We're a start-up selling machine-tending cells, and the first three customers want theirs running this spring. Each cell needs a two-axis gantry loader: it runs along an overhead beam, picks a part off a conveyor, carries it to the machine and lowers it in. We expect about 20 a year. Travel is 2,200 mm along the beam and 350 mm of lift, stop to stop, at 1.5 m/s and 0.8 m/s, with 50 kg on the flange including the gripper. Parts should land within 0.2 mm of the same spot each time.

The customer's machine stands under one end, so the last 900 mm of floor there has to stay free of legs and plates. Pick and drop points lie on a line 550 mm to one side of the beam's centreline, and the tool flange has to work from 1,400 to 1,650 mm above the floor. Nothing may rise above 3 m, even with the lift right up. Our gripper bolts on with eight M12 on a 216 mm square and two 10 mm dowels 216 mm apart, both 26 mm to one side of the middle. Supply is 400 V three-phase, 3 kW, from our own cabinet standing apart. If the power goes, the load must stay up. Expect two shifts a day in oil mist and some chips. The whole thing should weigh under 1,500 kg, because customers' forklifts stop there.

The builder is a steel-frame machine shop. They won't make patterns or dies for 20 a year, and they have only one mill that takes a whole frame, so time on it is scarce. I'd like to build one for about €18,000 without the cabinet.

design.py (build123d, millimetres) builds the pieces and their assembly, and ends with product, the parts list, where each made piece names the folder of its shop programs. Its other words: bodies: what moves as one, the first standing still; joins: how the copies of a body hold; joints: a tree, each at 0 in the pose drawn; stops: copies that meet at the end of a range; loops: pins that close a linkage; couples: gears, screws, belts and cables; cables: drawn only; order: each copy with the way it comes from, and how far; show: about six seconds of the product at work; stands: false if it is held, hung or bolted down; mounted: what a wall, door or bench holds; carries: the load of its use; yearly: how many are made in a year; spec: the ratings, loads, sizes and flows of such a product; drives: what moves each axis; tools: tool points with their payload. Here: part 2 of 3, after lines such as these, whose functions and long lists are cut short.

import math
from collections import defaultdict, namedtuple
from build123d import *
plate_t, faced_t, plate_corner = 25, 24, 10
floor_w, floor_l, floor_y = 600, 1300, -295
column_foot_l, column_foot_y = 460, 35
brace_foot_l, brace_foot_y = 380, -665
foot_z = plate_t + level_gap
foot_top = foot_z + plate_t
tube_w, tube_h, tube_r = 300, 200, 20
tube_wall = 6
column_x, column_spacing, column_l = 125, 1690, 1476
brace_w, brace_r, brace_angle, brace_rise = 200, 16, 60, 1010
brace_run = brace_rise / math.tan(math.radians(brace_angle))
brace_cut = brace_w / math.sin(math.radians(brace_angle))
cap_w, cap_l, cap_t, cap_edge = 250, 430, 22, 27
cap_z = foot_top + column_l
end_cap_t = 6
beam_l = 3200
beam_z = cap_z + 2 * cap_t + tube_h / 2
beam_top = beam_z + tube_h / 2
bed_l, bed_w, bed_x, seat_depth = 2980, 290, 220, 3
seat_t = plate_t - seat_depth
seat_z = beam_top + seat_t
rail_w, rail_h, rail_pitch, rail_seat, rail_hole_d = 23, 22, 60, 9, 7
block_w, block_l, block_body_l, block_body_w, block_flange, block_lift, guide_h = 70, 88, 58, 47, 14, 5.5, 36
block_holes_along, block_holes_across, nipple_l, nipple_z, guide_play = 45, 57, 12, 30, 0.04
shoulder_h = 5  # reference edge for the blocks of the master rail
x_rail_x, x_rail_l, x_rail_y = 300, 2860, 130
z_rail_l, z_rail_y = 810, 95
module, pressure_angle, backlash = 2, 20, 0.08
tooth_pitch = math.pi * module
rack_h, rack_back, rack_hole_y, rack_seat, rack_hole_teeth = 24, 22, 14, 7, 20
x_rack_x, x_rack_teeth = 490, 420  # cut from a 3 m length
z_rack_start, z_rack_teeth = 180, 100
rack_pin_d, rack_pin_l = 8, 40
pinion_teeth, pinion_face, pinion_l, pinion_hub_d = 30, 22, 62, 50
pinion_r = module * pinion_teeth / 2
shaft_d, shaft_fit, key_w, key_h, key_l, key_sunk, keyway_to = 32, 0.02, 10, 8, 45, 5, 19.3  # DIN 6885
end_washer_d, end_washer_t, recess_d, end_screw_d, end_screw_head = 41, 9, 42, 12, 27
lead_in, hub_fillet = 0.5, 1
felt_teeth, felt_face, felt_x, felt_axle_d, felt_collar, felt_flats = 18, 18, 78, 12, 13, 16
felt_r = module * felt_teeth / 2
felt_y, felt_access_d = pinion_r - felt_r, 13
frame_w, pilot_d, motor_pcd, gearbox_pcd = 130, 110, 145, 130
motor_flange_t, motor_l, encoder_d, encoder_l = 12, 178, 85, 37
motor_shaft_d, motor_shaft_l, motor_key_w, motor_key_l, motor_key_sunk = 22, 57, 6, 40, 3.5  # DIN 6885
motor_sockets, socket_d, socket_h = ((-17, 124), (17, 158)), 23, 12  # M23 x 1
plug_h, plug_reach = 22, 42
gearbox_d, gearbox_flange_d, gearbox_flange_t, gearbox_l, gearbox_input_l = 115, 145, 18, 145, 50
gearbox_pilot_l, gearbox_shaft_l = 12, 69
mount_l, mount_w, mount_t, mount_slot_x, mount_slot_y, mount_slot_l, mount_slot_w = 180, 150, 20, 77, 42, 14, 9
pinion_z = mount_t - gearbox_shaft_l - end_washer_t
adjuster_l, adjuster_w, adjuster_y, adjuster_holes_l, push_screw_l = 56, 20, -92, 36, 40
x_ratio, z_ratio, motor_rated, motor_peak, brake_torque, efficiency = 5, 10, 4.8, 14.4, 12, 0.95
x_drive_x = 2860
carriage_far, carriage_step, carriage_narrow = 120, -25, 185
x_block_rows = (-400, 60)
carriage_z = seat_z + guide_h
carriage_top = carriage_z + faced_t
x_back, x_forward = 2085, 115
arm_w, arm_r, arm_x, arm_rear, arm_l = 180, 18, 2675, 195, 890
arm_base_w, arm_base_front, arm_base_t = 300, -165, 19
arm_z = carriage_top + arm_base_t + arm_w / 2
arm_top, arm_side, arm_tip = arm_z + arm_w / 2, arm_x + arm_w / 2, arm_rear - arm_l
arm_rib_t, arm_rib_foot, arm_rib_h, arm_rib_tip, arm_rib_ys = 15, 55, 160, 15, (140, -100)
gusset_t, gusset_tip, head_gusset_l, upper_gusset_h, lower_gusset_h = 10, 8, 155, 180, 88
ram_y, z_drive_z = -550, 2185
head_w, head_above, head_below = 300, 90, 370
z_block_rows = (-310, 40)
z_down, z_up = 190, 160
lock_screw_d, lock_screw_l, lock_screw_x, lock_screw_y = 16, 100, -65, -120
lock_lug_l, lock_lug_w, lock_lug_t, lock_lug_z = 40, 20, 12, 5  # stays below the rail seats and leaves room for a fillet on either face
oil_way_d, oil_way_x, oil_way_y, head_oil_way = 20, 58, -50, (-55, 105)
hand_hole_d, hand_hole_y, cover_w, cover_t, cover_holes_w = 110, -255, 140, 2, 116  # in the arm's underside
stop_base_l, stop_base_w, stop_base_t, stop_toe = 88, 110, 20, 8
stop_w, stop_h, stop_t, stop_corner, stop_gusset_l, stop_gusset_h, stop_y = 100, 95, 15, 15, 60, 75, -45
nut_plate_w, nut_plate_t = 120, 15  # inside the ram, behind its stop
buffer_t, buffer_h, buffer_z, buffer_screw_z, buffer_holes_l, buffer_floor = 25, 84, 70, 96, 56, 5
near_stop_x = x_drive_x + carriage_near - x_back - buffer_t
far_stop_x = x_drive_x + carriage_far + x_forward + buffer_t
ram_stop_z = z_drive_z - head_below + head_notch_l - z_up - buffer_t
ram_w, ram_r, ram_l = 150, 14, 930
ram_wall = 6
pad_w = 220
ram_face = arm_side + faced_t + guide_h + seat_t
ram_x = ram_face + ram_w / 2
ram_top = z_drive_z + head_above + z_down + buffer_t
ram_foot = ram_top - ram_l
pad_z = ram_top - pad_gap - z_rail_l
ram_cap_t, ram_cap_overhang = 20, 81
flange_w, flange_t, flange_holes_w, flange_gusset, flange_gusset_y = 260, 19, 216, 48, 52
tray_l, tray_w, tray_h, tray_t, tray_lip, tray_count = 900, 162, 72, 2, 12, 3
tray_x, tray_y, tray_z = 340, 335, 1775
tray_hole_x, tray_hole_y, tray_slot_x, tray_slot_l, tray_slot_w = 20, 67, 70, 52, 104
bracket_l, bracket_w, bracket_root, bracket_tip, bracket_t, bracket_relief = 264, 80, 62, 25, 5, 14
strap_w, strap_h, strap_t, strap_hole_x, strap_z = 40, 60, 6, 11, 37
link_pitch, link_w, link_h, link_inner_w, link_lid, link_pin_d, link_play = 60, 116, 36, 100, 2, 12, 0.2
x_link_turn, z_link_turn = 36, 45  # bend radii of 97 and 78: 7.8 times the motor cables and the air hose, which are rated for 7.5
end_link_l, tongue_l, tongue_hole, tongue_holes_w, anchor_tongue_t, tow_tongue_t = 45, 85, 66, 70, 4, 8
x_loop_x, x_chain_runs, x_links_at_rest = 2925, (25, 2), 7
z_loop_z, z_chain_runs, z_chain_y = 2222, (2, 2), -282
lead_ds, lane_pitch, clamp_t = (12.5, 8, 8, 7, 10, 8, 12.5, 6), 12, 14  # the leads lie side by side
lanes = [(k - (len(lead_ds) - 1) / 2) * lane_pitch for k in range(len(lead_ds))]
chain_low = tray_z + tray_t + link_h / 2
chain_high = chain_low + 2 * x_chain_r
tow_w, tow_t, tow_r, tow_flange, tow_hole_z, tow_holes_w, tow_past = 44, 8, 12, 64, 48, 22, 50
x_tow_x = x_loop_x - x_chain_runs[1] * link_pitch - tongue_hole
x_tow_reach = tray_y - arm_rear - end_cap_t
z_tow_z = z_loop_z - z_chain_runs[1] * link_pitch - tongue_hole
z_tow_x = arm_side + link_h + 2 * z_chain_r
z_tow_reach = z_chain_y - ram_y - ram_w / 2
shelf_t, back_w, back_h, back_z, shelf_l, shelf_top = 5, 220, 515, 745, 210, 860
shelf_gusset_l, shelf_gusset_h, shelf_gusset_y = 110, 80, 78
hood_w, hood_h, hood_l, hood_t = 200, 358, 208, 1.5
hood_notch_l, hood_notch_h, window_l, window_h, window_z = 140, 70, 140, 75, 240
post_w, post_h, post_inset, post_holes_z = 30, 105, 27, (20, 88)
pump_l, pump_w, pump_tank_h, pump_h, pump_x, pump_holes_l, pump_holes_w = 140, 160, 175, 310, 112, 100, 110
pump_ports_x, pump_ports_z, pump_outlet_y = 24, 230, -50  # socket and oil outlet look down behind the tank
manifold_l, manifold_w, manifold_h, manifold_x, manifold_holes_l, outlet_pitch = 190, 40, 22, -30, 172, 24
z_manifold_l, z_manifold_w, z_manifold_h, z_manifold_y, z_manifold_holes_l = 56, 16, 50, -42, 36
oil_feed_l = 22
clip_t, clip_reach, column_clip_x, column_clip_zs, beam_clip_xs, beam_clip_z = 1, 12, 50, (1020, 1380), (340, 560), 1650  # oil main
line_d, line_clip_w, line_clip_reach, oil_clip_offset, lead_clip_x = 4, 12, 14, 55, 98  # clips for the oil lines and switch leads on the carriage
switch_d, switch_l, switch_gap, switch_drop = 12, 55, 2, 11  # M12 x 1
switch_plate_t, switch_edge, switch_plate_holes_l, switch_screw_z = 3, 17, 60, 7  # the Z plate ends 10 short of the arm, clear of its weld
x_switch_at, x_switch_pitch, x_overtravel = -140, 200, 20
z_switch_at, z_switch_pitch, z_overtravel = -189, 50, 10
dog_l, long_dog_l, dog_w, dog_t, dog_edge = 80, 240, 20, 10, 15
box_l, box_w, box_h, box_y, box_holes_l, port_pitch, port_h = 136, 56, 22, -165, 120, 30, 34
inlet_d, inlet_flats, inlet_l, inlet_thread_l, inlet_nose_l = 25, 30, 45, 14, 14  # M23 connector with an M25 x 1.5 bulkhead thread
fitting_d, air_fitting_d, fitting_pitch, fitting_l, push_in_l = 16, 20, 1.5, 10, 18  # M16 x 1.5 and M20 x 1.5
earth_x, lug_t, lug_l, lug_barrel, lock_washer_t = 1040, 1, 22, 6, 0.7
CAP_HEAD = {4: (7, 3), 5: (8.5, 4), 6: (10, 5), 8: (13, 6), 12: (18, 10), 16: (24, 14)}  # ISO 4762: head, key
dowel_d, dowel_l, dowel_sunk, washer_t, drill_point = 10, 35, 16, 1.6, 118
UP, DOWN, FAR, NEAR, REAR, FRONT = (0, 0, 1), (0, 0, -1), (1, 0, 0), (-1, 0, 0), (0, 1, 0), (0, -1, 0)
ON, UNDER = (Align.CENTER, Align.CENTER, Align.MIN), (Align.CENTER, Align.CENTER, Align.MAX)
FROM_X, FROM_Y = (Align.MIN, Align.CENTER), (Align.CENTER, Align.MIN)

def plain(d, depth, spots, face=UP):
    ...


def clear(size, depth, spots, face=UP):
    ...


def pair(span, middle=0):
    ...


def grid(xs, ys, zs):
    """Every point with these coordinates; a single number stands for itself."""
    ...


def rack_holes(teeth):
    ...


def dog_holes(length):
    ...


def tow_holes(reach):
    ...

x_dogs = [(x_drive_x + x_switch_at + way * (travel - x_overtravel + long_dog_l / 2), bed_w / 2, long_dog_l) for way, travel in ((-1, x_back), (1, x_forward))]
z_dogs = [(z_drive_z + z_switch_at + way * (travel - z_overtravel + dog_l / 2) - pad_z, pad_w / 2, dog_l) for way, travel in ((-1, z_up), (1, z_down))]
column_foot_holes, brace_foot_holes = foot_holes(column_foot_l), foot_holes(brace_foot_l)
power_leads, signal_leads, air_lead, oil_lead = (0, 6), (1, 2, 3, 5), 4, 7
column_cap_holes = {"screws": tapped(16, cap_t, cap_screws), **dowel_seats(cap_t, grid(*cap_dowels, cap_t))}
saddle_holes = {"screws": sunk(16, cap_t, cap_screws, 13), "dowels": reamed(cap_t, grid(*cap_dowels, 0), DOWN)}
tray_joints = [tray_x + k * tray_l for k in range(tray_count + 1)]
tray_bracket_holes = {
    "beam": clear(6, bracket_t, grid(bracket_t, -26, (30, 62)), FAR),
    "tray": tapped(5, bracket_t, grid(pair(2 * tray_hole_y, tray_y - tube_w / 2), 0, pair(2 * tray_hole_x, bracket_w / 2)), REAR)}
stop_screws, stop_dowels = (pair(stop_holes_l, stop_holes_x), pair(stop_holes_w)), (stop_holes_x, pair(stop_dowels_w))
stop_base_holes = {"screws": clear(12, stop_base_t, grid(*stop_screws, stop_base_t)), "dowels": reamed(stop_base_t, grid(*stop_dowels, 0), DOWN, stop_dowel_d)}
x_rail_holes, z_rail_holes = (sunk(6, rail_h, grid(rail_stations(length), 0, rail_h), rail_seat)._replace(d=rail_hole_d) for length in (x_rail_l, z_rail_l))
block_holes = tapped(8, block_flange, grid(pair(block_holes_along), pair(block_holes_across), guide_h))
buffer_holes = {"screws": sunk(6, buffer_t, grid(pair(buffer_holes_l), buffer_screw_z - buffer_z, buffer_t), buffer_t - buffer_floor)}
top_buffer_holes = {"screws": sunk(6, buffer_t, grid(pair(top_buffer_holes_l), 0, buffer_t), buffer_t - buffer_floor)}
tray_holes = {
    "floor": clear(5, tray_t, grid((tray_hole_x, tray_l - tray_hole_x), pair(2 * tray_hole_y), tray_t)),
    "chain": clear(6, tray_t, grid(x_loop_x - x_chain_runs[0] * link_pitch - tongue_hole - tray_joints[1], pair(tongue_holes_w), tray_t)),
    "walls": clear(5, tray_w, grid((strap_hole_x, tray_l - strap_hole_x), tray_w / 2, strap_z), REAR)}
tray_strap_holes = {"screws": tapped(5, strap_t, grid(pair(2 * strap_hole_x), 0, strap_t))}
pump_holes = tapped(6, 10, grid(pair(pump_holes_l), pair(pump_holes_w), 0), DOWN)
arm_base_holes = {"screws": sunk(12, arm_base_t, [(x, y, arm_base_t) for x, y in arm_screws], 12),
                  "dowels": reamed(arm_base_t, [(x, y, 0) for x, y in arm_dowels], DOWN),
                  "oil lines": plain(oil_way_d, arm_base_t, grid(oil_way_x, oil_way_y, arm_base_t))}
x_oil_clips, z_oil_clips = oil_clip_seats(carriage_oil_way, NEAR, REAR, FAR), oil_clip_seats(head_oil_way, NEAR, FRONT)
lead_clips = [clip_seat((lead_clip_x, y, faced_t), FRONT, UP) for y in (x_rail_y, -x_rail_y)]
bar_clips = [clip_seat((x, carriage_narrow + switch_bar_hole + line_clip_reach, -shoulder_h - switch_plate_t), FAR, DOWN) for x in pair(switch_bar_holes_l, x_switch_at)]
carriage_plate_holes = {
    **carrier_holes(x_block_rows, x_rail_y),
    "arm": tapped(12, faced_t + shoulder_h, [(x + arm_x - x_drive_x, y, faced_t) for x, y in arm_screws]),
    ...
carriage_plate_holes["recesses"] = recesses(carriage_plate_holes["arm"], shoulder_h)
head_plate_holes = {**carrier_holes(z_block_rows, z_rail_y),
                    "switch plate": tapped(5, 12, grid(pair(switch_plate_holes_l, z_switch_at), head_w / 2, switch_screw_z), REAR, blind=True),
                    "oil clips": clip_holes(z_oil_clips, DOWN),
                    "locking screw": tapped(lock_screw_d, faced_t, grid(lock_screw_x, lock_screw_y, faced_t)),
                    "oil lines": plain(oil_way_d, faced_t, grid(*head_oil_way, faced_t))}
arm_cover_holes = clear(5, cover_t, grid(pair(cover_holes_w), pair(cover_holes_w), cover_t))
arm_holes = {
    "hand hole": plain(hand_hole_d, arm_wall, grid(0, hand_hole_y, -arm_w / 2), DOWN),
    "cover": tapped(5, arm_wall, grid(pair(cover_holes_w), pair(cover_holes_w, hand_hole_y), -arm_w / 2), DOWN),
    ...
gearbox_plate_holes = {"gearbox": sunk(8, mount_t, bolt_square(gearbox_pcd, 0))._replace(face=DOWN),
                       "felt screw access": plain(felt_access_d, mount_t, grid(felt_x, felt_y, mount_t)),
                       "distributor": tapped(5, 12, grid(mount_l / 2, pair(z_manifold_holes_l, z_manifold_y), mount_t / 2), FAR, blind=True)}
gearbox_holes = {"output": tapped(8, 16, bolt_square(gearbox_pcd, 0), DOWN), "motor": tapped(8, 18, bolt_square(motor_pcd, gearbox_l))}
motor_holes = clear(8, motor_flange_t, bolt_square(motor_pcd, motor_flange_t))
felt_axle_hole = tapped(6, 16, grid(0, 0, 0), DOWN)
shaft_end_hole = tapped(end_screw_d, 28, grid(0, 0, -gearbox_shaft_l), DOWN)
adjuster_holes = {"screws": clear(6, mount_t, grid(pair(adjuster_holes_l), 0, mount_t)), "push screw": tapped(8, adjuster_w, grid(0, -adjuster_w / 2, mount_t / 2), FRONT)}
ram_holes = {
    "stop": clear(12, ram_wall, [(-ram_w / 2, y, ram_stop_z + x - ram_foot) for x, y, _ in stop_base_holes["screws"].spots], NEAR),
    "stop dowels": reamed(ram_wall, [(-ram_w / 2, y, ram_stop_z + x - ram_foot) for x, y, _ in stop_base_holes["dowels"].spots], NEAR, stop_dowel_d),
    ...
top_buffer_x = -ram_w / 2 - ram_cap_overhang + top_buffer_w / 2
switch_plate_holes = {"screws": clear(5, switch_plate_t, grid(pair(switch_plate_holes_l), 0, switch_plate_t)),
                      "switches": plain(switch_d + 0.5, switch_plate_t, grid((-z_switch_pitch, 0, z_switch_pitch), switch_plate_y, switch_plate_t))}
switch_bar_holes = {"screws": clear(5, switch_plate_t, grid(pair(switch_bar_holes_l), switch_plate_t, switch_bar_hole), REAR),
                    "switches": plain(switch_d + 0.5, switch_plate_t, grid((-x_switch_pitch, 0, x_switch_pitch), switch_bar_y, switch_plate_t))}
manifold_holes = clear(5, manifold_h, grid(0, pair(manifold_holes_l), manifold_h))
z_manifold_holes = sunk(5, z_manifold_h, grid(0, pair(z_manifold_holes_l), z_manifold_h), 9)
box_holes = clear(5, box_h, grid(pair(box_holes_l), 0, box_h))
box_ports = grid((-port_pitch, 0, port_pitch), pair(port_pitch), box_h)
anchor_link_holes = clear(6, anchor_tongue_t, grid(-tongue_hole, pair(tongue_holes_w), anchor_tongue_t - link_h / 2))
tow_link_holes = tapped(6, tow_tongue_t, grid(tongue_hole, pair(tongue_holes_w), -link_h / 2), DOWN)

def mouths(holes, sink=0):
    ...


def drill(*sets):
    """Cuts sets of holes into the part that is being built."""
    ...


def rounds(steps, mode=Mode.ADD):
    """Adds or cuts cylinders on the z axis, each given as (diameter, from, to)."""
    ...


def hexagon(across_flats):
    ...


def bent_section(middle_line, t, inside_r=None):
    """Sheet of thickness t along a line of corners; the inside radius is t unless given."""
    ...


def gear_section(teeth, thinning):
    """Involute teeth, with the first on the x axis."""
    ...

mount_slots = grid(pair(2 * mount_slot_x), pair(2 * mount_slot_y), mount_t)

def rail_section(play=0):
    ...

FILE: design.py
def make_guide_block():
    with BuildPart() as block:
        with Locations((0, 0, block_lift)):
            Box(block_l, block_body_w, guide_h - block_lift - 2, align=ON)  # ball returns and end seals
        chamfer(block.edges().filter_by(Axis.X).group_by(Axis.Z)[-1], 2)
        with Locations((0, 0, guide_h)):
            Box(block_body_l, block_w, block_flange, align=UNDER)
        extrude(Plane((block_l / 2, 0, nipple_z), x_dir=REAR, z_dir=FAR) * hexagon(7), amount=nipple_l)  # oil fitting
        with Locations(*[Plane((way[0] * block_l / 2, y, rail_h + 2), z_dir=way).location for way in (NEAR, FAR) for y in pair(block_body_w - 11)]):
            Cylinder(2.5, 1.5, align=ON)  # screws of the end seals
        extrude(Plane.YZ * rail_section(guide_play), amount=block_l, both=True, mode=Mode.SUBTRACT)
        drill(block_holes)
    return block.part


def make_rack(teeth):
    """The pitch line is the x axis, and each end lies in the middle of a gap."""
    slope, root = math.tan(math.radians(pressure_angle)), 1.25 * module
    wide, narrow = tooth_pitch / 4 + root * slope, tooth_pitch / 4 - module * slope
    flanks = [((k + 0.5) * tooth_pitch + x, y) for k in range(teeth) for x, y in ((-wide, root), (-narrow, -module), (narrow, -module), (wide, root))]
    with BuildPart() as rack:
        with BuildSketch():
            Polygon((0, rack_back), (0, root), *flanks, (teeth * tooth_pitch, root), (teeth * tooth_pitch, rack_back), align=None)
        extrude(amount=rack_h)
        drill(*rack_holes(teeth).values())
    return rack.part


def make_felt_axle():
    end = felt_collar + felt_face + 0.4
    with BuildPart() as axle:
        extrude(hexagon(felt_flats), amount=felt_collar)
        rounds([(felt_axle_d - 0.1, felt_collar, end), (20, end, end + 2)])
        drill(felt_axle_hole)
    return axle.part


def make_felt_pinion():
    with BuildPart() as felt:
        extrude(gear_section(felt_teeth, backlash), amount=felt_face, dir=UP)
        rounds([(felt_axle_d, 0, felt_face)], Mode.SUBTRACT)
    return felt.part


# ---------------------------------------------------------------- bought motors and gearboxes
key_z = 27 - gearbox_shaft_l
motor_key_z = 24 - motor_shaft_l


def make_key(w, h, length):
    with BuildPart() as key:
        with BuildSketch(Plane.YZ):
            SlotOverall(length, w, rotation=90)
        extrude(amount=h)
    return key.part


def make_gearbox_housing():
    with BuildPart() as housing:
        rounds([(pilot_d - 0.04, -gearbox_pilot_l, 0), (gearbox_flange_d, 0, gearbox_flange_t), (gearbox_d + 8, gearbox_flange_t, 34), (gearbox_d, 34, gearbox_l - gearbox_input_l)])
        chamfer(housing.edges().group_by(Axis.Z)[0], 2 * lead_in)
        with BuildSketch(Plane.XY.offset(gearbox_l)) as square:
            Rectangle(frame_w, frame_w)
            chamfer(square.vertices(), 9)
        extrude(amount=-gearbox_input_l)
        # output bearings, ring gear, input bearing, coupling room, motor pilot
        rounds([(40.06, -gearbox_pilot_l, 39.9), (92, 39.9, 84.1), (35.06, 84.1, 99.9), (46, 87.95, 96.05), (70, 99.9, gearbox_l), (pilot_d, gearbox_l - 6, gearbox_l)], Mode.SUBTRACT)
        drill(*gearbox_holes.values(), plain(12, 2, grid(0, -frame_w / 2, gearbox_l - 22), FRONT))
        drill(plain(8, 3, grid(0, -gearbox_d / 2, (52, 78)), FRONT))  # grease plugs
    return housing.part


def make_gearbox_output():
    shoulder = pinion_z + pinion_l - mount_t
    with BuildPart() as shaft:
        rounds([(shaft_d - shaft_fit, -gearbox_shaft_l + lead_in, shoulder), (40, shoulder, 40), (86, 40, 84)])  # shaft, journal, planet carrier
        chamfer(shaft.edges().group_by(Axis.Z)[0], lead_in)
        rounds([(20, 58, 84)], Mode.SUBTRACT)
        with Locations((shaft_d / 2 - key_sunk, 0, key_z)):
            add(make_key(key_w, key_h, key_l), mode=Mode.SUBTRACT)
        drill(shaft_end_hole)
    return shaft.part


def make_gearbox_input():
    floor = gearbox_l - motor_shaft_l
    with BuildPart() as hub:
        rounds([(18, 60, 85), (35, 85, 100), (45, 88, 96), (48, 100, gearbox_l - 8)])  # sun, journal, bearing ring, hub
        rounds([(motor_shaft_d, floor - 1, gearbox_l)], Mode.SUBTRACT)
        chamfer(hub.edges().group_by(Axis.Z)[-1], lead_in)
        with Locations((0, 0, floor)):
            Box(motor_shaft_d / 2 + 2.8, motor_key_w, motor_shaft_l, align=(Align.MIN, Align.CENTER, Align.MIN), mode=Mode.SUBTRACT)
    return hub.part


def make_motor_case():
    with BuildPart() as case:
        with BuildSketch() as flange:
            Rectangle(frame_w, frame_w)
            chamfer(flange.vertices(), 7)
        extrude(amount=motor_flange_t)
        # front shield, stator, rear shield, seam, rear cover; the corners are fluted for the screws
        for inset, start, end in ((0, motor_flange_t, 52), (2, 52, 122), (0, 122, 146), (2, 146, 149), (0, 149, motor_l - 6), (10, motor_l - 6, motor_l)):
            with BuildSketch(Plane.XY.offset(start)):
                Rectangle(frame_w - 2 * inset, frame_w - 2 * inset)
                with GridLocations(frame_w, frame_w, 2, 2):
                    RectangleRounded(46, 46, 10, mode=Mode.SUBTRACT)
            extrude(amount=end - start)
        rounds([(encoder_d + 12, motor_l, motor_l + 10), (encoder_d, motor_l, motor_l + encoder_l), (pilot_d - 0.04, -5, 0)])
        fillet(case.edges().group_by(Axis.Z)[-1], 4)
        chamfer(case.edges().group_by(Axis.Z)[0], lead_in)
        with Locations(*[Plane((x, frame_w / 2, z), z_dir=REAR).location for x, z in motor_sockets]):
            Box(28, 28, 4, align=UNDER)
            Cylinder(socket_d / 2, socket_h, align=ON)
        # front bearing, stator bore, brake room, rear bearing, encoder room
        rounds([(30.06, -5, 29.9), (71, 29.9, 130), (90, 130, 155.1), (20.06, 155.1, motor_l), (encoder_d - 8, motor_l, motor_l + encoder_l - 5)], Mode.SUBTRACT)
        drill(motor_holes, plain(8, 10, grid(0, frame_w / 2, 67), REAR), plain(8, 10, grid(frame_w / 2, 0, 99), FAR))  # flange holes, and seats for a lifting eye
    return case.part


def make_motor_rotor():
    with BuildPart() as rotor:
        rounds([(motor_shaft_d, -motor_shaft_l, -5), (30, -5, 155), (70, 30, 122), (20, 155, motor_l + 16), (50, motor_l + 14, motor_l + 16)])  # shaft, magnets, encoder disc
        rounds([(86, 138, 146)])  # brake disc
        chamfer(rotor.edges().group_by(Axis.Z)[0], lead_in)
        with Locations((motor_shaft_d / 2 - motor_key_sunk, 0, motor_key_z)):
            add(make_key(motor_key_w, motor_key_w, motor_key_l), mode=Mode.SUBTRACT)
    return rotor.part


def make_motor_plug():
    with BuildPart() as plug:
        rounds([(28, 0, socket_h), (24, socket_h, plug_h + 13)])
        fillet(plug.edges().group_by(Axis.Z)[-1], 2)
        with Locations(Plane((0, 0, plug_h), z_dir=FAR).location):
            Cylinder(9.5, plug_reach, align=ON)
        rounds([(socket_d, 0, socket_h - 2)], Mode.SUBTRACT)
    return plug.part


# ---------------------------------------------------------------- bought energy chain
def chain_link(start, end, turn, eye=None, pin=None, tongue=None, holes=None):
    """A closed link along x that bends toward +z: eyes in its outer cheeks, pins on its inner ones, or a tongue (from, to, thickness) at a chain's end."""
    radius, inner, outer = link_h / 2, link_inner_w / 2, link_w / 2
    cheek = (outer - inner) / 2 - link_play
    fold = radius * math.tan(math.radians(turn / 2)) + lead_in
    with BuildPart() as link:
        with BuildSketch(Plane.XZ.offset(inner - link_play)):
            with Locations((start, 0)):
                Rectangle(end - start, link_h, align=FROM_X)
            with Locations(*[(x, 0) for x in (eye, pin) if x is not None]):
                Rectangle(link_h + 2 * link_play, link_h, mode=Mode.SUBTRACT)
        extrude(amount=outer - inner + link_play)
        if eye is not None:
            with BuildSketch(Plane.XZ.offset(outer - cheek)):
                with Locations((eye, 0)):
                    Circle(radius)
                    Rectangle(radius + 1, link_h, align=FROM_X)
                    Circle((link_pin_d + link_play) / 2, mode=Mode.SUBTRACT)
            extrude(amount=cheek)
        if pin is not None:
            with BuildSketch(Plane.XZ.offset(inner)):
                with Locations((pin, 0)):
                    Circle(radius)
                    Rectangle(radius + 1, link_h, align=(Align.MAX, Align.CENTER))
            extrude(amount=cheek)
            with Locations(Plane((pin, -inner, 0), z_dir=FRONT).location):
                Cylinder(link_pin_d / 2, outer - inner, align=ON)
            with BuildSketch(Plane.XZ):  # knuckle shells, which keep the joint shut against chips
                with Locations((pin, 0)):
                    Circle(radius - link_lid - link_play)
                    Circle(radius - 2 * link_lid, mode=Mode.SUBTRACT)
                    Rectangle(2 * fold + 2 * link_lid, link_h, mode=Mode.INTERSECT)
            extrude(amount=inner)
        with BuildSketch(Plane.XZ):
            with Locations((start + link_play, -radius)):
                Rectangle(end - start - 2 * link_play, link_lid, align=Align.MIN)
            with Locations((start + fold, radius - link_lid)):
                Rectangle(end - start - 2 * fold, link_lid, align=Align.MIN)
        extrude(amount=inner - link_play)
        mirror(about=Plane.XZ)
        if tongue:
            with Locations((tongue[0], 0, -radius)):
                Box(tongue[1] - tongue[0], link_w, tongue[2], align=(Align.MIN, Align.CENTER, Align.MIN))
            drill(holes)
    return link.part


def make_chain_link(turn):
    return chain_link(0, link_pitch, turn, eye=0, pin=link_pitch)


def make_anchor_link():
    return chain_link(-end_link_l, 0, z_link_turn, pin=0, tongue=(-tongue_l, 5 - end_link_l, anchor_tongue_t), holes=anchor_link_holes)


def make_tow_link():
    return chain_link(0, end_link_l, z_link_turn, eye=0, tongue=(end_link_l - 5, tongue_l, tow_tongue_t), holes=tow_link_holes)


def make_cable_clamp():
    with BuildPart() as clamp:
        with BuildSketch(Plane.YZ):
            RectangleRounded(link_inner_w, link_h - 2 * link_lid + 2 * link_play, 2)
            for lane, d in zip(lanes, lead_ds):
                with Locations((lane, -link_lid)):
                    Circle(d / 2, mode=Mode.SUBTRACT)
        extrude(amount=clamp_t / 2, both=True)
    return clamp.part


# ---------------------------------------------------------------- bought oil, air and electric units
def make_lubricator():
    with BuildPart() as pump:
        with BuildSketch():
            RectangleRounded(pump_l - 10, pump_w - 10, 15)
        extrude(amount=pump_tank_h)
        with BuildSketch(Plane.XY.offset(pump_tank_h)):
            RectangleRounded(pump_l, pump_w, 8)
        extrude(amount=pump_h - pump_tank_h)
        rounds([(100, 15, pump_tank_h), (30, pump_tank_h, pump_h)], Mode.SUBTRACT)  # tank and filler
        rounds([(44, pump_h, pump_h + 14)])
        rounds([(3, pump_h, pump_h + 14)], Mode.SUBTRACT)
        panel = Plane((pump_l / 2, 0, window_z), x_dir=REAR, z_dir=FAR)
        with Locations(panel * Pos(32, 0)):  # pressure gauge
            Cylinder(30, 24, align=ON)
        with Locations(panel * Pos(32, 0, 24)):
            Cylinder(26, 2, align=UNDER, mode=Mode.SUBTRACT)
        with Locations(panel * Pos(-34, 0)):  # timer
            Box(52, 52, 16, align=ON)
            Cylinder(14, 24, align=ON)
        with Locations((pump_ports_x - pump_x, 0, pump_ports_z)):  # socket and oil outlet under their block
            with Locations((0, pump_outlet_y / 2, push_in_l)):
                Box(2 * (pump_x - pump_ports_x) - pump_l, 80, 30, align=ON)
            with Locations((0, 0), (0, pump_outlet_y)):
                Cylinder(7, push_in_l, align=ON)
        drill(pump_holes)
    return pump.part


outlet_ys = [(k - 2.5) * outlet_pitch for k in range(6)]
z_outlet_zs = [8 + 7 * k for k in range(6)]


def make_x_distributor():
    with BuildPart() as manifold:
        Box(manifold_w, manifold_l, manifold_h, align=ON)
        for y in outlet_ys:  # metering valves and their outlets
            extrude(Plane((0, y, manifold_h)) * hexagon(17), amount=14)
            extrude(Plane((manifold_w / 2, y, manifold_h / 2), z_dir=FAR) * hexagon(10), amount=fitting_l)
        rounds([(12, -oil_feed_l, 0)])  # push-in fitting for the oil main, inside the arm
        drill(manifold_holes)
    return manifold.part


def make_z_distributor():
    with BuildPart() as manifold:
        Box(z_manifold_w, z_manifold_l, z_manifold_h, align=ON)
        with Locations(*[Plane((0, z_manifold_l / 2, z), z_dir=REAR).location for z in z_outlet_zs]):
            Cylinder(3, fitting_l, align=ON)
        drill(z_manifold_holes)
    return manifold.part


def make_switch():
    with BuildPart() as switch:
        rounds([(switch_d, 0, switch_l - 5), (8, switch_l - 5, switch_l)])
        chamfer(switch.edges().group_by(Axis.Z)[0], lead_in)
    return switch.part


def make_sensor_box():
    with BuildPart() as box:
        with BuildSketch():
            RectangleRounded(box_l, box_w, 8)
        extrude(amount=box_h)
        with Locations(*box_ports, Rot(180, 0, 0)):  # keyed M12 plugs; the trunk's is at the back, beside the arm's hand hole
            Cylinder(7.5, port_h / 2, align=ON)
            Cylinder(5.5, port_h, align=ON)
        drill(box_holes)
    return box.part


def make_inlet():
    """A keyed M23 connector on the end of its cable; its nose goes through a plate, and a nut holds it there."""
    tip = -inlet_thread_l - inlet_nose_l
    with BuildPart() as inlet:
        extrude(hexagon(inlet_flats), amount=5)
        rounds([(socket_d, tip, 0), (inlet_d, -inlet_thread_l, 0), (26, 5, inlet_l - 12)])
        chamfer(inlet.edges().group_by(Axis.Z)[0], lead_in)
        extrude(Plane.XY.offset(inlet_l) * hexagon(22), amount=-12)  # cable gland
        rounds([(19, tip, tip + 10)], Mode.SUBTRACT)
        with Locations((9, 0, tip)):  # the key
            Box(2, 2, 10, align=ON)
    return inlet.part


def make_fitting(d, nose_d, nose_l, bore, hose=0):
    """A socket that screws into a wall, or a coupling with a push-in sleeve for a hose behind the wall."""
    back = -fitting_l - push_in_l
    with BuildPart() as fitting:
        extrude(hexagon(d + 6), amount=7)
        rounds([(d, -fitting_l, 0), (nose_d, 7, nose_l)])
        if hose:
            rounds([(hose + 7, back + 3, -fitting_l), (hose + 4, back, back + 3)])  # sleeve and release ring
            rounds([(hose, back, -fitting_l)], Mode.SUBTRACT)
        rounds([(bore, back if hose else nose_l / 2, nose_l)], Mode.SUBTRACT)
    return fitting.part


clip_pipe = clip_reach, 0, lead_ds[oil_lead] / 2 + clip_t


def make_pipe_clip():
    with BuildPart() as clip:
        with BuildSketch(Plane.XZ):
            with Locations((-6, 0)):
                Rectangle(clip_reach + 6, clip_t, align=Align.MIN)
            with Locations(clip_pipe[::2]):
                Circle(clip_pipe[2])
                Circle(lead_ds[oil_lead] / 2, mode=Mode.SUBTRACT)
        extrude(amount=6, both=True)
        drill(clear(5, clip_t, grid(0, 0, clip_t)))
    return clip.part


def make_line_clip():
    half, (inner, outer) = clip_t / 2, pair(3 * line_d + 2 * clip_t, line_clip_reach)
    with BuildPart() as clip:
        section = bent_section([(-line_clip_w / 2, half), (inner, half), (inner, line_d + half), (outer, line_d + half), (outer, clip_t)], clip_t)
        extrude(Plane.XZ * section, amount=line_clip_w / 2, both=True)
        drill(clear(5, clip_t, grid(0, 0, clip_t)))
    return clip.part


def make_earth_lug():
    with BuildPart() as lug:
        with BuildSketch():
            Circle(5.5)
            Rectangle(lug_l - 6, lug_barrel - 1, align=FROM_X)
            Circle(3.25, mode=Mode.SUBTRACT)
        extrude(amount=lug_t)
        with Locations(Plane((lug_l, 0, lug_barrel / 2 - 0.2), z_dir=FAR).location):  # crimped barrel
            Cylinder(lug_barrel / 2, 10, align=UNDER)
    return lug.part


def make_grommet(d):
    with BuildPart() as grommet:
        rounds([(d + 6, 0, 2), (d, -tube_wall, 0), (d + 2, -tube_wall - 2, -tube_wall)])
        rounds([(d - 4, -tube_wall - 2, 2)], Mode.SUBTRACT)
    return grommet.part


def make_edging(length, w, t):
    """A rubber channel round a window in sheet t thick."""
    with BuildPart() as edging:
        for grow, start, end, mode in ((2, 0, 1.5, Mode.ADD), (0, -t, 0, Mode.ADD), (1, -t - 1.5, -t, Mode.ADD), (-2, -t - 1.5, 1.5, Mode.SUBTRACT)):
            with BuildSketch(Plane.XY.offset(start)):
                RectangleRounded(length + 2 * grow, w + 2 * grow, plate_corner + grow)
            extrude(amount=end - start, mode=mode)
    return edging.part


# ---------------------------------------------------------------- standard fasteners
def cap_screw(d, length):
    head, key = CAP_HEAD[d]
    with BuildPart() as screw:
        rounds([(d, -length, 0), (head, 0, d)])
        extrude(Plane.XY.offset(d) * hexagon(key), amount=-0.55 * d, mode=Mode.SUBTRACT)
    return screw.part


def button_screw(d, length):
    head, high = d + 4.5, 0.55 * d
    with BuildPart() as screw:
        rounds([(d, -length, 0), (head, 0, high)])
        fillet(screw.edges().group_by(Axis.Z)[-1], 0.85 * high)
        extrude(Plane.XY.offset(high) * hexagon(d - 2), amount=-2, mode=Mode.SUBTRACT)
    return screw.part


def countersunk_screw(d, length):
    with BuildPart() as screw:
        Cone(d / 2, 1.12 * d, 0.62 * d, align=UNDER)
        rounds([(d, -length, 0)])
        extrude(hexagon(8), amount=-4.5, mode=Mode.SUBTRACT)
    return screw.part


def set_screw(d, length):
    with BuildPart() as screw:
        rounds([(d, -length, 0)])
        extrude(hexagon(d / 2), amount=-0.6 * d, mode=Mode.SUBTRACT)
    return screw.part


def hex_bolt(d, length, across_flats, high):
    with BuildPart() as bolt:
        extrude(hexagon(across_flats), amount=high)
        rounds([(d, -length, 0)])
    return bolt.part


def nut(d, across_flats, high, insert=0):
    with BuildPart() as body:
        extrude(hexagon(across_flats), amount=high)
        if insert:
            rounds([(across_flats - 1, high, high + insert)])
        rounds([(d, 0, high + insert)], Mode.SUBTRACT)
    return body.part


def washer(bore, d, t):
    with BuildPart() as ring:
        rounds([(d, 0, t)])
        rounds([(bore, 0, t)], Mode.SUBTRACT)
    return ring.part


def dowel(d, length):
    with BuildPart() as pin:
        rounds([(d, 0, length)])
        chamfer(pin.edges().filter_by(GeomType.CIRCLE), d / 10)
    return pin.part


# ---------------------------------------------------------------- where every copy stands
places, bodies = defaultdict(list), defaultdict(list)


def at(origin, x=FAR, z=UP):
    return Plane(origin, x_dir=x, z_dir=z).location


def place(name, body, locations):
    """Adds copies of a piece to a body, and gives their names."""
    names = [f"{name}-{len(places[name]) + k + 1}" for k in range(len(locations))]
    places[name] += locations
    bodies[body] += names
    return names


def heads(locations, holes, lift=0):
    """Where the screws of a set of holes bear, on each of these copies."""
    return [location * mouth for location in locations for mouth in mouths(holes, (holes.seat[1] if holes.seat else 0) - lift)]


def backs(locations, holes, beyond=0):
    """Where nuts or screws bear at the other end of a set of holes."""
    return [location * mouth * Rot(180, 0, 0) for location in locations for mouth in mouths(holes, holes.depth + beyond)]


def point(location, spot=(0, 0, 0)):
    return [round(v, 4) for v in (location * Pos(spot)).position]


def heading(location, way):
    return [round(b - a, 3) for a, b in zip(point(location), point(location, way))]


def put(copies, way, travel=150):
    return {"put": copies, "from": list(way), "travel": travel}


def group(name, steps, way, travel):
    """Builds a group aside and brings it in."""
    return [{"group": name, "steps": steps}, put(["@" + name], way, travel)]


joins, joints, couples, loops, order = [], [], [], [], []


def weld(copies, *others):
    """MAG welds, 5 mm fillets unless said. Columns, beam, arm and ram are welded whole, stress-relieved at 600 C and straightened before their seats are cut."""
    joins.extend([copy, other[0], "weld"] for copy in copies for other in others)
    return copies


def driven(name, body, locations, seats):
    """Dowel pins, shared evenly among the copies that they are driven into."""
    pins = place(name, body, locations)
    joins.extend([pin, seats[k * len(seats) // len(pins)], "press"] for k, pin in enumerate(pins))  # m6 in H7, drawn size for size
    return pins


# Floor plates and columns: two jacks level each foot, four screws pull it down, and their nuts lock it from below.
column_xs = column_x, column_x + column_spacing
order.append(put(floor_plates := place("Floor plate", "frame", [Pos(x, floor_y, 0) for x in column_xs]), UP))
for x, name in zip(column_xs, ("End column", "Middle column")):
    feet = (Pos(x, column_foot_y, foot_z), column_foot_holes), (Pos(x, brace_foot_y, foot_z), brace_foot_holes)
    column_foot, brace_foot = place("Column foot", "frame", [feet[0][0]]), place("Brace foot", "frame", [feet[1][0]])
    post = weld(place(name, "frame", [Pos(x, 0, foot_top)]), column_foot)
    tie = weld(place("Tie", "frame", [at((x, -tube_w / 2, foot_top + brace_w / 2), z=FRONT)]), post)
    brace = weld(place("Brace", "frame", [Pos(x, (brace_cut - tube_w) / 2 - brace_run, foot_top) * Rot(brace_angle - 90, 0, 0)]), post, tie, brace_foot)
    column_cap = weld(place("Column cap", "frame", [Pos(x, 0, cap_z)]), post)
    jacks = place("Levelling jack", "frame", [m for foot, holes in feet for m in heads([foot], holes["jacks"])])
    order += group(name, [put(column_foot, UP), put(post, UP), put(tie, FRONT), put(brace_foot, DOWN), put(brace, FRONT, 400), put(column_cap, UP), put(jacks, UP)], UP, 200)
    order.append(put(place("Foot nut", "frame", [m for foot, holes in feet for m in backs([foot], holes["screws"])[:2]]), NEAR))
    order.append(put(place("Foot nut", "frame", [m for foot, holes in feet for m in backs([foot], holes["screws"])[2:]]), FAR))
    order.append(put(place("Foot screw", "frame", [m for foot, holes in feet for m in heads([foot], holes["screws"])]), UP))

# Beam
# The bed's edges lie over the tube's corners and are only sealed: it is fillet-welded all round inside its windows, and across its ends.
saddles_at = [Pos(x, 0, cap_z + cap_t) for x in column_xs]
beam = place("Beam", "frame", [Pos(end_cap_t, 0, beam_z)])
beam_caps = weld(place("Beam end cap", "frame", [at((x, 0, beam_z), REAR, FAR) for x in (0, end_cap_t + beam_l)]), beam)
bed = weld(place("Rail bed", "frame", [Pos(bed_x, 0, beam_top)]), beam)
order.append(put(driven("Dowel", "frame", heads(places["Column cap"], column_cap_holes["dowels"], -dowel_sunk), ["Column cap-1", "Column cap-2"]), UP))
order += group("beam", [put(beam, UP), put(beam_caps[:1], NEAR), put(beam_caps[1:], FAR), put(weld(place("Saddle", "frame", saddles_at), beam), DOWN), put(bed, UP)], UP, 200)
order.append(put(place("Saddle screw", "frame", heads(saddles_at, saddle_holes["screws"])), UP))


def stop_steps(body, stop_at, seat):
    """A welded stop with its buffer, set on two dowels and screwed down; its x axis points at what it stops."""
    base = place("Stop base", body, [stop_at])
    upright = weld(place("Stop upright", body, [stop_at * at((-stop_t, 0, stop_base_t), REAR, FAR)]), base)
    rib = weld(place("Stop gusset", body, [stop_at * at((-stop_t, 0, stop_base_t), NEAR, REAR)]), base, upright)
    buffer_at, up, ahead = [stop_at * at((0, 0, buffer_z), REAR, FAR)], heading(stop_at, UP), heading(stop_at, FAR)
    steps = [put(base, up), put(upright, up), put(rib, up), put(place("Buffer", body, buffer_at), ahead), put(place("Screw M6x16", body, heads(buffer_at, buffer_holes["screws"])), ahead)]
    return [put(driven("Stop dowel", body, [stop_at * Pos(spot) for spot in grid(*stop_dowels, -dowel_sunk)], seat), up),
            *group("stop on " + base[0], steps, up, 200), put(place("Stop screw", body, heads([stop_at], stop_base_holes["screws"])), up)]


def track_steps(axis, body, rails_at, rail_holes, rack_at, teeth, seats, dog, dogs_at, dog_length):
    up, holes = heading(rack_at, UP), rack_holes(teeth)
    return [put(place(axis + " rail", body, rails_at), up), put(place("Rail screw", body, heads(rails_at, rail_holes)), up),
            put(place(axis + " rack", body, [rack_at]), up), put(place("Screw M6x30", body, heads([rack_at], holes["screws"])), up),
            put(driven("Rack pin", body, heads([rack_at], holes["pins"], -rack_pin_l), seats), up),
            put(place(dog, body, dogs_at), REAR), put(place("Screw M5x12", body, heads(dogs_at, dog_holes(dog_length)["screws"])), REAR)]


def block_rows(carrier_at, rows, rail_y):
    """Two rows of two guide blocks, whose oil fittings face each other."""
    return [place("Guide block", "carriage", [carrier_at * at((x, y, -guide_h), way) for y in pair(2 * rail_y)]) for x, way in zip(rows, (FAR, NEAR))]


def in_mesh(gap, radius):
    """Turns a pinion so that a tooth stands in the rack's gap which lies so far along from its axis."""
    return Rot(0, 0, 90 - math.degrees(gap / radius))


def spindle(name, location, drive, ratio, between, **more):
    joints.append({"name": name, "type": "hinge", "on": "carriage", "moves": name, "at": point(location), "axis": heading(location, UP)})
    couples.append({"follows": name, "drive": drive, "ratio": ratio, "between": between, **more})

def felt_steps(axis, carrier_at, gap, sense):
    """The felt pinion slides in beside the rack, and its screw goes through the gearbox plate, so it is changed with the drive in place."""
    centre = carrier_at * Pos(felt_x, felt_y, 0)
    felt = place("Felt pinion", axis + " felt", [centre * Pos(0, 0, -felt_collar - felt_face - 0.2) * in_mesh(gap - felt_x, felt_r)])
    spindle(axis + " felt", centre, axis, sense * math.degrees(1 / felt_r), felt + [axis + " rack-1"])
    way_out = [heading(carrier_at, move) for move in ((0, -3 * module, 0), (100, 0, 0), (0, 0, 150))]
    return [{"put": place("Felt axle", "carriage", [centre * Rot(180, 0, 0)]) + felt, "path": way_out},
            put(place("Screw M6x30", "carriage", heads([carrier_at], carriage_plate_holes["felt axle"])), heading(carrier_at, UP), 100)]


def drive_steps(axis, carrier_at, gap, sense, ratio, motor_turn, plug_turn):
    """Gearbox and pinion are built on their plate and entered as one; the motor follows. Also gives the places of its plugs."""
    plate_at = carrier_at * Pos(0, 0, faced_t)
    up, down, front = (heading(plate_at, way) for way in (UP, DOWN, FRONT))
    gearbox_at, output, rotor = plate_at * Pos(0, 0, mount_t), axis + " pinion", axis + " rotor"
    shaft_at = gearbox_at * in_mesh(gap, pinion_r)
    pinion_at = shaft_at * Pos(0, 0, pinion_z - mount_t)
    motor_at = gearbox_at * Pos(0, 0, gearbox_l) * Rot(0, 0, motor_turn)
    shaft, hub = place(axis + " gearbox output", output, [shaft_at]), place(axis + " gearbox input", rotor, [gearbox_at * Rot(0, 0, motor_turn)])
    pinion = place("Pinion", output, [pinion_at])
    spindle(output, gearbox_at, axis, sense * math.degrees(1 / pinion_r), pinion + [axis + " rack-1"])
    spindle(rotor, motor_at, output, ratio, hub + shaft, unit=True)
    steps = group(axis + " gearbox", [
        put(place(axis + " gearbox", "carriage", [gearbox_at]) + shaft + hub, up), put(place("Gearbox plate", "carriage", [plate_at]), down),
        put(place("Screw M8x25", "carriage", heads([plate_at], gearbox_plate_holes["gearbox"])), down),
        put(place("Pinion key", output, [shaft_at * Pos(shaft_d / 2 - key_sunk, 0, key_z)]), heading(shaft_at, FAR), 20), put(pinion, down),
        put(place("End washer", output, [pinion_at * at((0, 0, end_washer_t), z=DOWN)]), down), put(place("End screw", output, [pinion_at * Rot(180, 0, 0)]), down)], up, 300)
    adjuster_at, slots_at = plate_at * Pos(0, adjuster_y, 0), [plate_at * Pos(slot) for slot in mount_slots]
    push_at = plate_at * at((0, -mount_w / 2 - push_screw_l, mount_t / 2), z=FRONT)
    steps += group(axis + " adjuster", [put(place("Adjuster", "carriage", [adjuster_at]), up), put(place("Push screw nut", "carriage", heads([adjuster_at], adjuster_holes["push screw"])), front),
                                        put(place("Push screw", "carriage", [push_at]), front)], up, 300)
    steps += [put(place("Screw M6x30", "carriage", heads([adjuster_at], adjuster_holes["screws"])), up), put(place("Washer M8", "carriage", slots_at), up),
              put(place("Screw M8x40", "carriage", [slot * Pos(0, 0, washer_t) for slot in slots_at]), up)]
    steps += group(axis + " motor", [put(place(axis + " motor", "carriage", [motor_at]) + place(axis + " motor rotor", rotor, [motor_at]), up),
                                     put(place("Motor key", rotor, [motor_at * Pos(motor_shaft_d / 2 - motor_key_sunk, 0, motor_key_z)]), heading(motor_at, FAR), 20)], up, 200)
    plugs_at = [motor_at * at((x, frame_w / 2 + 2, z), z=REAR) * Rot(0, 0, plug_turn) for x, z in motor_sockets]
    plugs = place("Motor plug", "carriage", plugs_at[:1]) + place("Encoder plug", "carriage", plugs_at[1:])
    return steps + [put(place("Screw M8x25", "carriage", heads([motor_at], motor_holes)), up, 250), put(plugs, heading(motor_at, REAR), 50)], plugs_at


def clip_steps(clips_at):
    way = heading(clips_at[0], UP)
    return [put(place("Line clip", "carriage", clips_at), way, 50), put(place("Button screw M5x8", "carriage", [clip_at * Pos(0, 0, clip_t) for clip_at in clips_at]), way, 50)]


def switch_steps(name, plate_at, holes, standoff, clips_at=()):
    """Three switches on their plate, which stands so far from the edge of the track; its screws also hold these clips. Also gives the places of the switches."""
    seats, way = heads([plate_at], holes["switches"]), heading(plate_at, holes["screws"].face)
    switches_at = [seat * Pos(0, 0, dog_t + switch_gap - standoff - switch_plate_t) for seat in seats]
    plate = place(name, "carriage", [plate_at])
    steps = [put(plate, REAR), put(place("Switch", "carriage", switches_at), REAR), put(place("Switch nut", "carriage", seats), REAR),
             put(place("Switch nut", "carriage", backs([plate_at], holes["switches"])), FRONT)]
    clips = [put(place("Line clip", "carriage", clips_at), way, 50)] if clips_at else []
    screws = put(place("Screw M5x12", "carriage", heads([plate_at], holes["screws"], clip_t if clips_at else 0)), way, 50)
    return [*group("switches on " + plate[0], steps, REAR, 100), *clips, screws], switches_at


# X axis
carriage_at, x_gap = Pos(x_drive_x, 0, carriage_z), x_rack_x - x_drive_x
joints.append({"name": "X", "type": "slide", "on": "frame", "moves": "carriage", "at": [arm_x, 0, seat_z + rail_h / 2], "axis": FAR, "range": [-x_back, x_forward]})
joints.append({"name": "Z", "type": "slide", "on": "carriage", "moves": "ram", "at": [ram_face - seat_t - rail_h / 2, ram_y, z_drive_z + sum(z_block_rows) / 2], "axis": UP, "range": [-z_down, z_up]})
order += track_steps("X", "frame", [Pos(x_rail_x, y, seat_z) for y in pair(2 * x_rail_y)], x_rail_holes, Pos(x_rack_x, pinion_r, seat_z), x_rack_teeth, bed,
                     "Long dog", [at((x, y, seat_z - switch_drop), z=REAR) for x, y, _ in x_dogs], long_dog_l)
order += [put(row, FAR, 900) for row in block_rows(carriage_at, x_block_rows, x_rail_y)]
order += stop_steps("frame", at((near_stop_x, stop_y, seat_z)), bed) + stop_steps("frame", at((far_stop_x, stop_y, seat_z), NEAR), bed)
# The oil lines are clipped to carriage plate and head plate before these go onto their blocks.
x_oil_clips_at, lead_clips_at, bar_clips_at = ([carriage_at * seat for seat in seats] for seats in (x_oil_clips, lead_clips, bar_clips))
order += group("carriage plate", [put(place("Carriage plate", "carriage", [carriage_at]), UP), *clip_steps(x_oil_clips_at)], UP, 200)
order.append(put(place("Screw M8x25", "carriage", heads([carriage_at], carriage_plate_holes["blocks"])), UP))

# Arm and head
arm_at, arm_base_at, head_at = Pos(arm_x, 0, arm_z), Pos(arm_x, 0, carriage_top), at((arm_side + faced_t, ram_y, z_drive_z), UP, NEAR)
z_gap, z_oil_clips_at = pad_z + z_rack_start - z_drive_z, [head_at * seat for seat in z_oil_clips]
gusset_ys = pair(head_w - gusset_t, ram_y)  # flush with the head plate's edges and groove-welded there; their inner fillets stay 4 from the block screws' seats
arm_base = place("Arm base", "carriage", [arm_base_at])
arm = weld(place("Arm", "carriage", [arm_at]), arm_base)
head = weld(place("Head plate", "carriage", [head_at]), arm)
ribs_at = [at((arm_x + way[0] * arm_w / 2, y, carriage_top + arm_base_t), way, side) for way, side in ((NEAR, REAR), (FAR, FRONT)) for y in arm_rib_ys]
arm_steps = group("arm", [
    put(arm_base, UP), put(arm, UP), put(weld(place("Arm rib", "carriage", ribs_at), arm_base, arm), UP, 200), put(head, FAR),
    put(weld(place("Arm rear cap", "carriage", [at((arm_x, arm_rear + end_cap_t, arm_z), z=FRONT)]), arm), REAR),
    put(weld(place("Arm tip cap", "carriage", [at((arm_x, arm_tip, arm_z), z=FRONT)]), arm), FRONT),
    put(weld(place("Upper gusset", "carriage", [at((arm_side, y, arm_top), NEAR, REAR) for y in gusset_ys]), arm, head), NEAR),
    put(weld(place("Lower gusset", "carriage", [at((arm_side, y, arm_top - arm_w), NEAR, FRONT) for y in gusset_ys]), arm, head), NEAR),
    *clip_steps(z_oil_clips_at),
    put(place("Locking sleeve", "carriage", heads([head_at], head_plate_holes["locking screw"])), NEAR),
    put(place("Locking screw", "carriage", heads([head_at], head_plate_holes["locking screw"], lock_screw_l - faced_t)), NEAR)], NEAR, 300)

# Ram
ram_at, ram_cap_at, pad_at = Pos(ram_x, ram_y, ram_foot), Pos(ram_x, ram_y, ram_top), at((ram_face, ram_y, pad_z), UP, NEAR)
ram = place("Ram", "ram", [ram_at])
ram_cap, flange = weld(place("Ram cap", "ram", [ram_cap_at]), ram), weld(place("Tool flange", "ram", [ram_at * Pos(0, 0, -flange_t)]), ram)
flange_gussets_at = [ram_at * Rot(0, 0, turn) * at((ram_w / 2, y, 0), z=FRONT) for turn in range(0, 360, 90) for y in pair(2 * flange_gusset_y)]
top_buffer_at = [ram_cap_at * at((top_buffer_x, 0, 0), REAR, DOWN)]
pad, ram_stop_at = weld(place("Rail pad", "ram", [pad_at]), ram), at((ram_face, ram_y, ram_stop_z), UP, NEAR)
nut_plate = weld(place("Stop nut plate", "ram", [ram_stop_at * Pos(0, 0, -ram_wall - nut_plate_t)]), ram)
lock_lug_x = z_drive_z + lock_screw_x + lock_screw_d / 2 + lock_lug_l / 2 - pad_z  # rests on the locking screw with the ram as drawn
lock_lug = weld(place("Locking lug", "ram", [pad_at * Pos(lock_lug_x, -(pad_w + lock_lug_w) / 2, lock_lug_z)]), pad)
tool_air_at, tool_socket_at = heads([ram_at], ram_holes["tool air"]) + heads([ram_at], ram_holes["tool socket"])
z_blocks = block_rows(head_at, z_block_rows, z_rail_y)
# The cap catches the ram: it is butt-welded through the wall all round, before the rail pad hides the seam under its overhang. The tube's bevel isn't drawn
ram_steps = group("ram", [
    put(ram, UP), put(nut_plate, DOWN, 200), put(ram_cap, UP), put(pad, NEAR), put(lock_lug, FRONT), put(flange, DOWN),
    put(weld(place("Ram rib", "ram", [ram_cap_at * at((plate_corner / 2 - ram_w / 2 - ram_cap_overhang, 0, ram_cap_t), z=FRONT)]), ram_cap), UP),
    *[put(weld(place("Flange gusset", "ram", [rib_at]), ram, flange), heading(rib_at, FAR)) for rib_at in flange_gussets_at],
    *track_steps("Z", "ram", [pad_at * Pos(0, y, seat_t) for y in pair(2 * z_rail_y)], z_rail_holes, pad_at * Pos(z_rack_start, pinion_r, seat_t), z_rack_teeth, pad,
                 "Dog", [pad_at * at((x, y, seat_t - switch_drop), z=REAR) for x, y, _ in z_dogs], dog_l),
    *[{"put": row, "path": [[0, 0, pad_z - z_drive_z - z - block_l / 2 - 2], [-150, 0, 0]]} for row, z in zip(z_blocks[::-1], z_block_rows[::-1])],
    *stop_steps("ram", ram_stop_at, nut_plate),
    put(place("Top buffer", "ram", top_buffer_at), NEAR), put(place("Screw M6x16", "ram", heads(top_buffer_at, top_buffer_holes["screws"])), DOWN, 40),
    put(place("Air coupling", "ram", [tool_air_at]) + place("Tool socket", "ram", [tool_socket_at]), FAR),
    put(place("Grommet", "ram", heads([ram_at], ram_holes["leads"])), REAR)], FAR, 300)

# The ram lies on a bench with its rails up; the head is lowered onto the blocks and screwed down with its shoulder against them.
# Both are then hoisted as one, the ram hanging on its top buffer, onto the dowels of the carriage plate.
order.append(put(driven("Dowel", "carriage", heads([carriage_at], carriage_plate_holes["dowels"], -dowel_sunk), ["Carriage plate-1"]), UP))
order += group("arm and ram", [*ram_steps, *arm_steps, put(place("Screw M8x25", "carriage", heads([head_at], head_plate_holes["blocks"])), NEAR, 250)], UP, 400)
order.append(put(place("Arm screw", "carriage", heads([arm_base_at], arm_base_holes["screws"])), UP, 250))

# Drives and switches
x_drive, x_plugs_at = drive_steps("X", carriage_at, x_gap, 1, x_ratio, 0, 90)
z_drive, z_plugs_at = drive_steps("Z", head_at, z_gap, -1, z_ratio, -90, 180)
x_switches, x_switches_at = switch_steps("Switch bar", carriage_at * at((x_switch_at, carriage_narrow, -shoulder_h), z=REAR), switch_bar_holes, carriage_narrow - bed_w / 2, bar_clips_at)
z_switches, z_switches_at = switch_steps("Switch plate", head_at * at((z_switch_at, head_w / 2, switch_screw_z), z=REAR), switch_plate_holes, (head_w - pad_w) / 2)
box_at, manifold_at = at((arm_side, box_y, arm_z), UP, FAR), Pos(arm_x + manifold_x, oil_way_y, arm_top)
z_manifold_at = head_at * at((mount_l / 2, z_manifold_y, faced_t + mount_t / 2), DOWN, FAR)
order += [put(place("Grommet", "carriage", heads([arm_at], arm_holes["side leads"])), FAR, 50), put(place("Grommet", "carriage", heads([arm_at], arm_holes["Z motor leads"])), UP),
          put(place("Sensor box", "carriage", [box_at]), FAR), put(place("Screw M5x30", "carriage", heads([box_at], box_holes)), FAR),
          *x_drive, *z_drive, *x_switches, *clip_steps(lead_clips_at), *z_switches, put(place("Oil line grommet", "carriage", [Pos(arm_x + oil_way_x, oil_way_y, arm_top)]), UP),
          put(place("Arm edging", "carriage", [at((arm_x, arm_rear + end_cap_t, chain_high), z=REAR)]), REAR),
          put(place("X oil distributor", "carriage", [manifold_at]), UP), put(place("Screw M5x30", "carriage", heads([manifold_at], manifold_holes)), UP),
          put(place("Z oil distributor", "carriage", [z_manifold_at]), NEAR, 60), put(place("Screw M5x50", "carriage", heads([z_manifold_at], z_manifold_holes)), UP),
          *felt_steps("X", carriage_at, x_gap, 1), *felt_steps("Z", head_at, z_gap, -1)]

# Tray
brackets_at = [at((x - bracket_w / 2, tube_w / 2, tray_z), REAR, FAR) for x in tray_joints]
trays_at = [Pos(x, tray_y, tray_z) for x in tray_joints[:-1]]
order += [put(place("Tray bracket", "frame", brackets_at), REAR), put(place("Screw M6x12", "frame", heads(brackets_at, tray_bracket_holes["beam"])), REAR),
          *[put([tray], UP, 40) for tray in place("Tray", "frame", trays_at)], put(place("Button screw M5x8", "frame", heads(trays_at, tray_holes["floor"])), UP),
          put(place("Tray edging", "frame", [trays_at[1] * Pos(tray_slot_x, 0, tray_t)]), UP)]
for inward, outward in ((REAR, FRONT), (FRONT, REAR)):
    straps_at = [at((x, tray_y + outward[1] * (tray_w / 2 + strap_t), tray_z + strap_z), z=inward) for x in tray_joints[1:-1]]
    order += [put(place("Tray strap", "frame", straps_at), outward, 50), put(place("Button screw M5x8", "frame", heads(straps_at, tray_strap_holes["screws"], tray_t)), inward, 50)]


# Energy chains
def link_headings(runs, link_turn, travel):
    """Which way each link points when the towed end has moved by travel: a straight run, half a turn on the bend radius, and a straight run back."""
    def rise(angle):
        return math.degrees(math.asin((1 - math.cos(math.radians(angle))) / 2 / math.sin(math.radians(link_turn / 2))))

    links_in_bend = 180 // link_turn
    lying = runs[0] + travel / link_pitch / 2
    for _ in range(12):
        turn = link_turn * (1 - lying % 1)
        bend = [rise(turn), *[turn + (k + 0.5) * link_turn for k in range(links_in_bend - 1)], 180 - rise(link_turn - turn)]
        angles = ([0] * int(lying) + bend + [180] * sum(runs))[:sum(runs) + links_in_bend]
        lying += (runs[0] - runs[1] + travel / link_pitch - sum(math.cos(math.radians(a)) for a in angles)) / 2
    return angles


def link_bends(runs, link_turn, travel):
    angles = link_headings(runs, link_turn, travel)
    return [b - a for a, b in zip([0] + angles, angles)]


def clamp_step(body, end_at, end_copy, side):
    """A slit strain-relief clamp, opened round the leads in a chain's end bracket."""
    clamp = place("Cable clamp", body, [end_at * Pos(side * link_pitch / 2, 0, 0)])
    joins.append([*clamp, end_copy, "press"])  # the bracket's lid squeezes it onto the leads; its slits aren't drawn
    return {"put": clamp, "in_place": "opened"}


def chain(axis, link, anchor_at, runs, link_turn, at_rest, fixed, towing):
    """Lays a chain link by link; those that ever lift are bodies of their own. Gives its steps, and each link's body and place."""
    links, link_at, last_body, last_copy = [], anchor_at, fixed, f"Anchor link-{len(places['Tow link']) + 1}"
    copies, pin_axis, first_clamp = [], heading(anchor_at, FRONT), clamp_step(fixed, anchor_at, last_copy, -1)
    for k, bend in enumerate(link_bends(runs, link_turn, 0)):
        body, link_at = fixed if k < at_rest else f"{axis} link {k + 1}", link_at * Rot(0, -bend, 0)
        copies += place(link, body, [link_at])
        if body == fixed:
            joins.append([copies[-1], last_copy, "linked"])  # hinged like the rest, but these never leave the tray
        else:
            joints.append({"name": body, "type": "hinge", "on": last_body, "moves": body, "at": point(link_at), "axis": pin_axis, "range": [round(-bend, 3), round(link_turn - bend, 3)], "limp": True})
        links.append((body, link_at))
        link_at, last_body, last_copy = link_at * Pos(link_pitch, 0, 0), body, copies[-1]
    copies += place("Tow link", towing, [link_at])
    loops.append({"between": [last_body, towing], "at": point(link_at), "axis": pin_axis})
    # The chain comes snapped together; its lids open to lay the leads in, and each link stops at straight and at link_turn
    steps = [*[{"put": [copy], "in_place": "opened"} for copy in copies], first_clamp, clamp_step(towing, link_at, copies[-1], 1)]
    return steps, [(fixed, anchor_at * Pos(-link_pitch, 0, 0)), *links, (towing, link_at)]


x_anchor_at, z_anchor_at = at((x_loop_x - x_chain_runs[0] * link_pitch, tray_y, chain_low)), at((arm_side + link_h / 2, z_chain_y, z_loop_z - z_chain_runs[0] * link_pitch), UP, FAR)
x_tow_at, z_tow_at = at((x_tow_x, arm_rear + end_cap_t, chain_high + link_h / 2), REAR), at((z_tow_x + tow_t, ram_y + ram_w / 2, z_tow_z), REAR, NEAR)
x_chain, x_links = chain("X", "Chain link", x_anchor_at, x_chain_runs, x_link_turn, x_links_at_rest, "frame", "carriage")
z_chain, z_links = chain("Z", "Z chain link", z_anchor_at, z_chain_runs, z_link_turn, 0, "carriage", "ram")
order += [put(place("Anchor link", "frame", [x_anchor_at]), UP), put(place("Screw M6x16", "frame", heads([x_anchor_at], anchor_link_holes)), UP),
          put(place("Lock nut M6", "frame", backs([x_anchor_at], anchor_link_holes, tray_t)), DOWN),
          put(place("X tow bracket", "carriage", [x_tow_at]), REAR), put(place("Screw M6x16", "carriage", heads([x_tow_at], tow_holes(x_tow_reach)["flange"])), REAR),
          *x_chain, put(place("Screw M6x16", "carriage", heads([x_tow_at], tow_holes(x_tow_reach)["chain"])), UP),
          put(place("Anchor link", "carriage", [z_anchor_at]), FAR), put(place("Screw M6x12", "carriage", heads([z_anchor_at], anchor_link_holes)), FAR),
          put(place("Z tow bracket", "ram", [z_tow_at]), REAR, 50), put(place("Screw M6x16", "ram", heads([z_tow_at], tow_holes(z_tow_reach)["flange"])), REAR),
          *z_chain, put(place("Screw M6x16", "ram", backs([z_tow_at], tow_holes(z_tow_reach)["chain"])), FAR)]
cover_at = [arm_at * at((0, hand_hole_y, -arm_w / 2), z=DOWN)]
order += [put(place("Arm cover", "carriage", cover_at), DOWN), put(place("Button screw M5x8", "carriage", heads(cover_at, arm_cover_holes)), DOWN)]


# Inlets, and the lubricator on the end column
def inlet_steps(name, plate_at, holes):
    return [put(place(name, "frame", backs([plate_at], holes)), heading(plate_at, UP)), put(place("Inlet nut", "frame", heads([plate_at], holes)), heading(plate_at, DOWN))]


back_x = column_x - tube_h / 2 - shelf_t
back_at, shelf_at = at((back_x + shelf_t, 0, back_z), FRONT, NEAR), at((back_x, 0, shelf_top - shelf_t), NEAR)
pump_at, hood_at = at((back_x - pump_x, 0, shelf_top), NEAR), at((back_x - hood_l, 0, shelf_top), REAR, FAR)
back_plate, hood = place("Back plate", "frame", [back_at]), place("Hood", "frame", [hood_at])
shelf = weld(place("Shelf", "frame", [shelf_at]), back_plate)
posts_at = [at((back_x - hood_l + post_inset, y + shelf_t / 2, shelf_top), z=FRONT) for y in pair(hood_w - 2 * hood_t - shelf_t)]
sides_at = [at((back_x - hood_l, y + hood_t / 2, shelf_top), z=FRONT) for y in pair(hood_w - hood_t)]
order += group("shelf", [put(back_plate, NEAR), put(shelf, NEAR), put(weld(place("Hood post", "frame", posts_at), shelf), UP),
                         put(weld(place("Shelf gusset", "frame", [at((back_x, y, shelf_top - shelf_t), NEAR, FRONT) for y in pair(2 * shelf_gusset_y)]), back_plate, shelf), NEAR)], NEAR, 200)
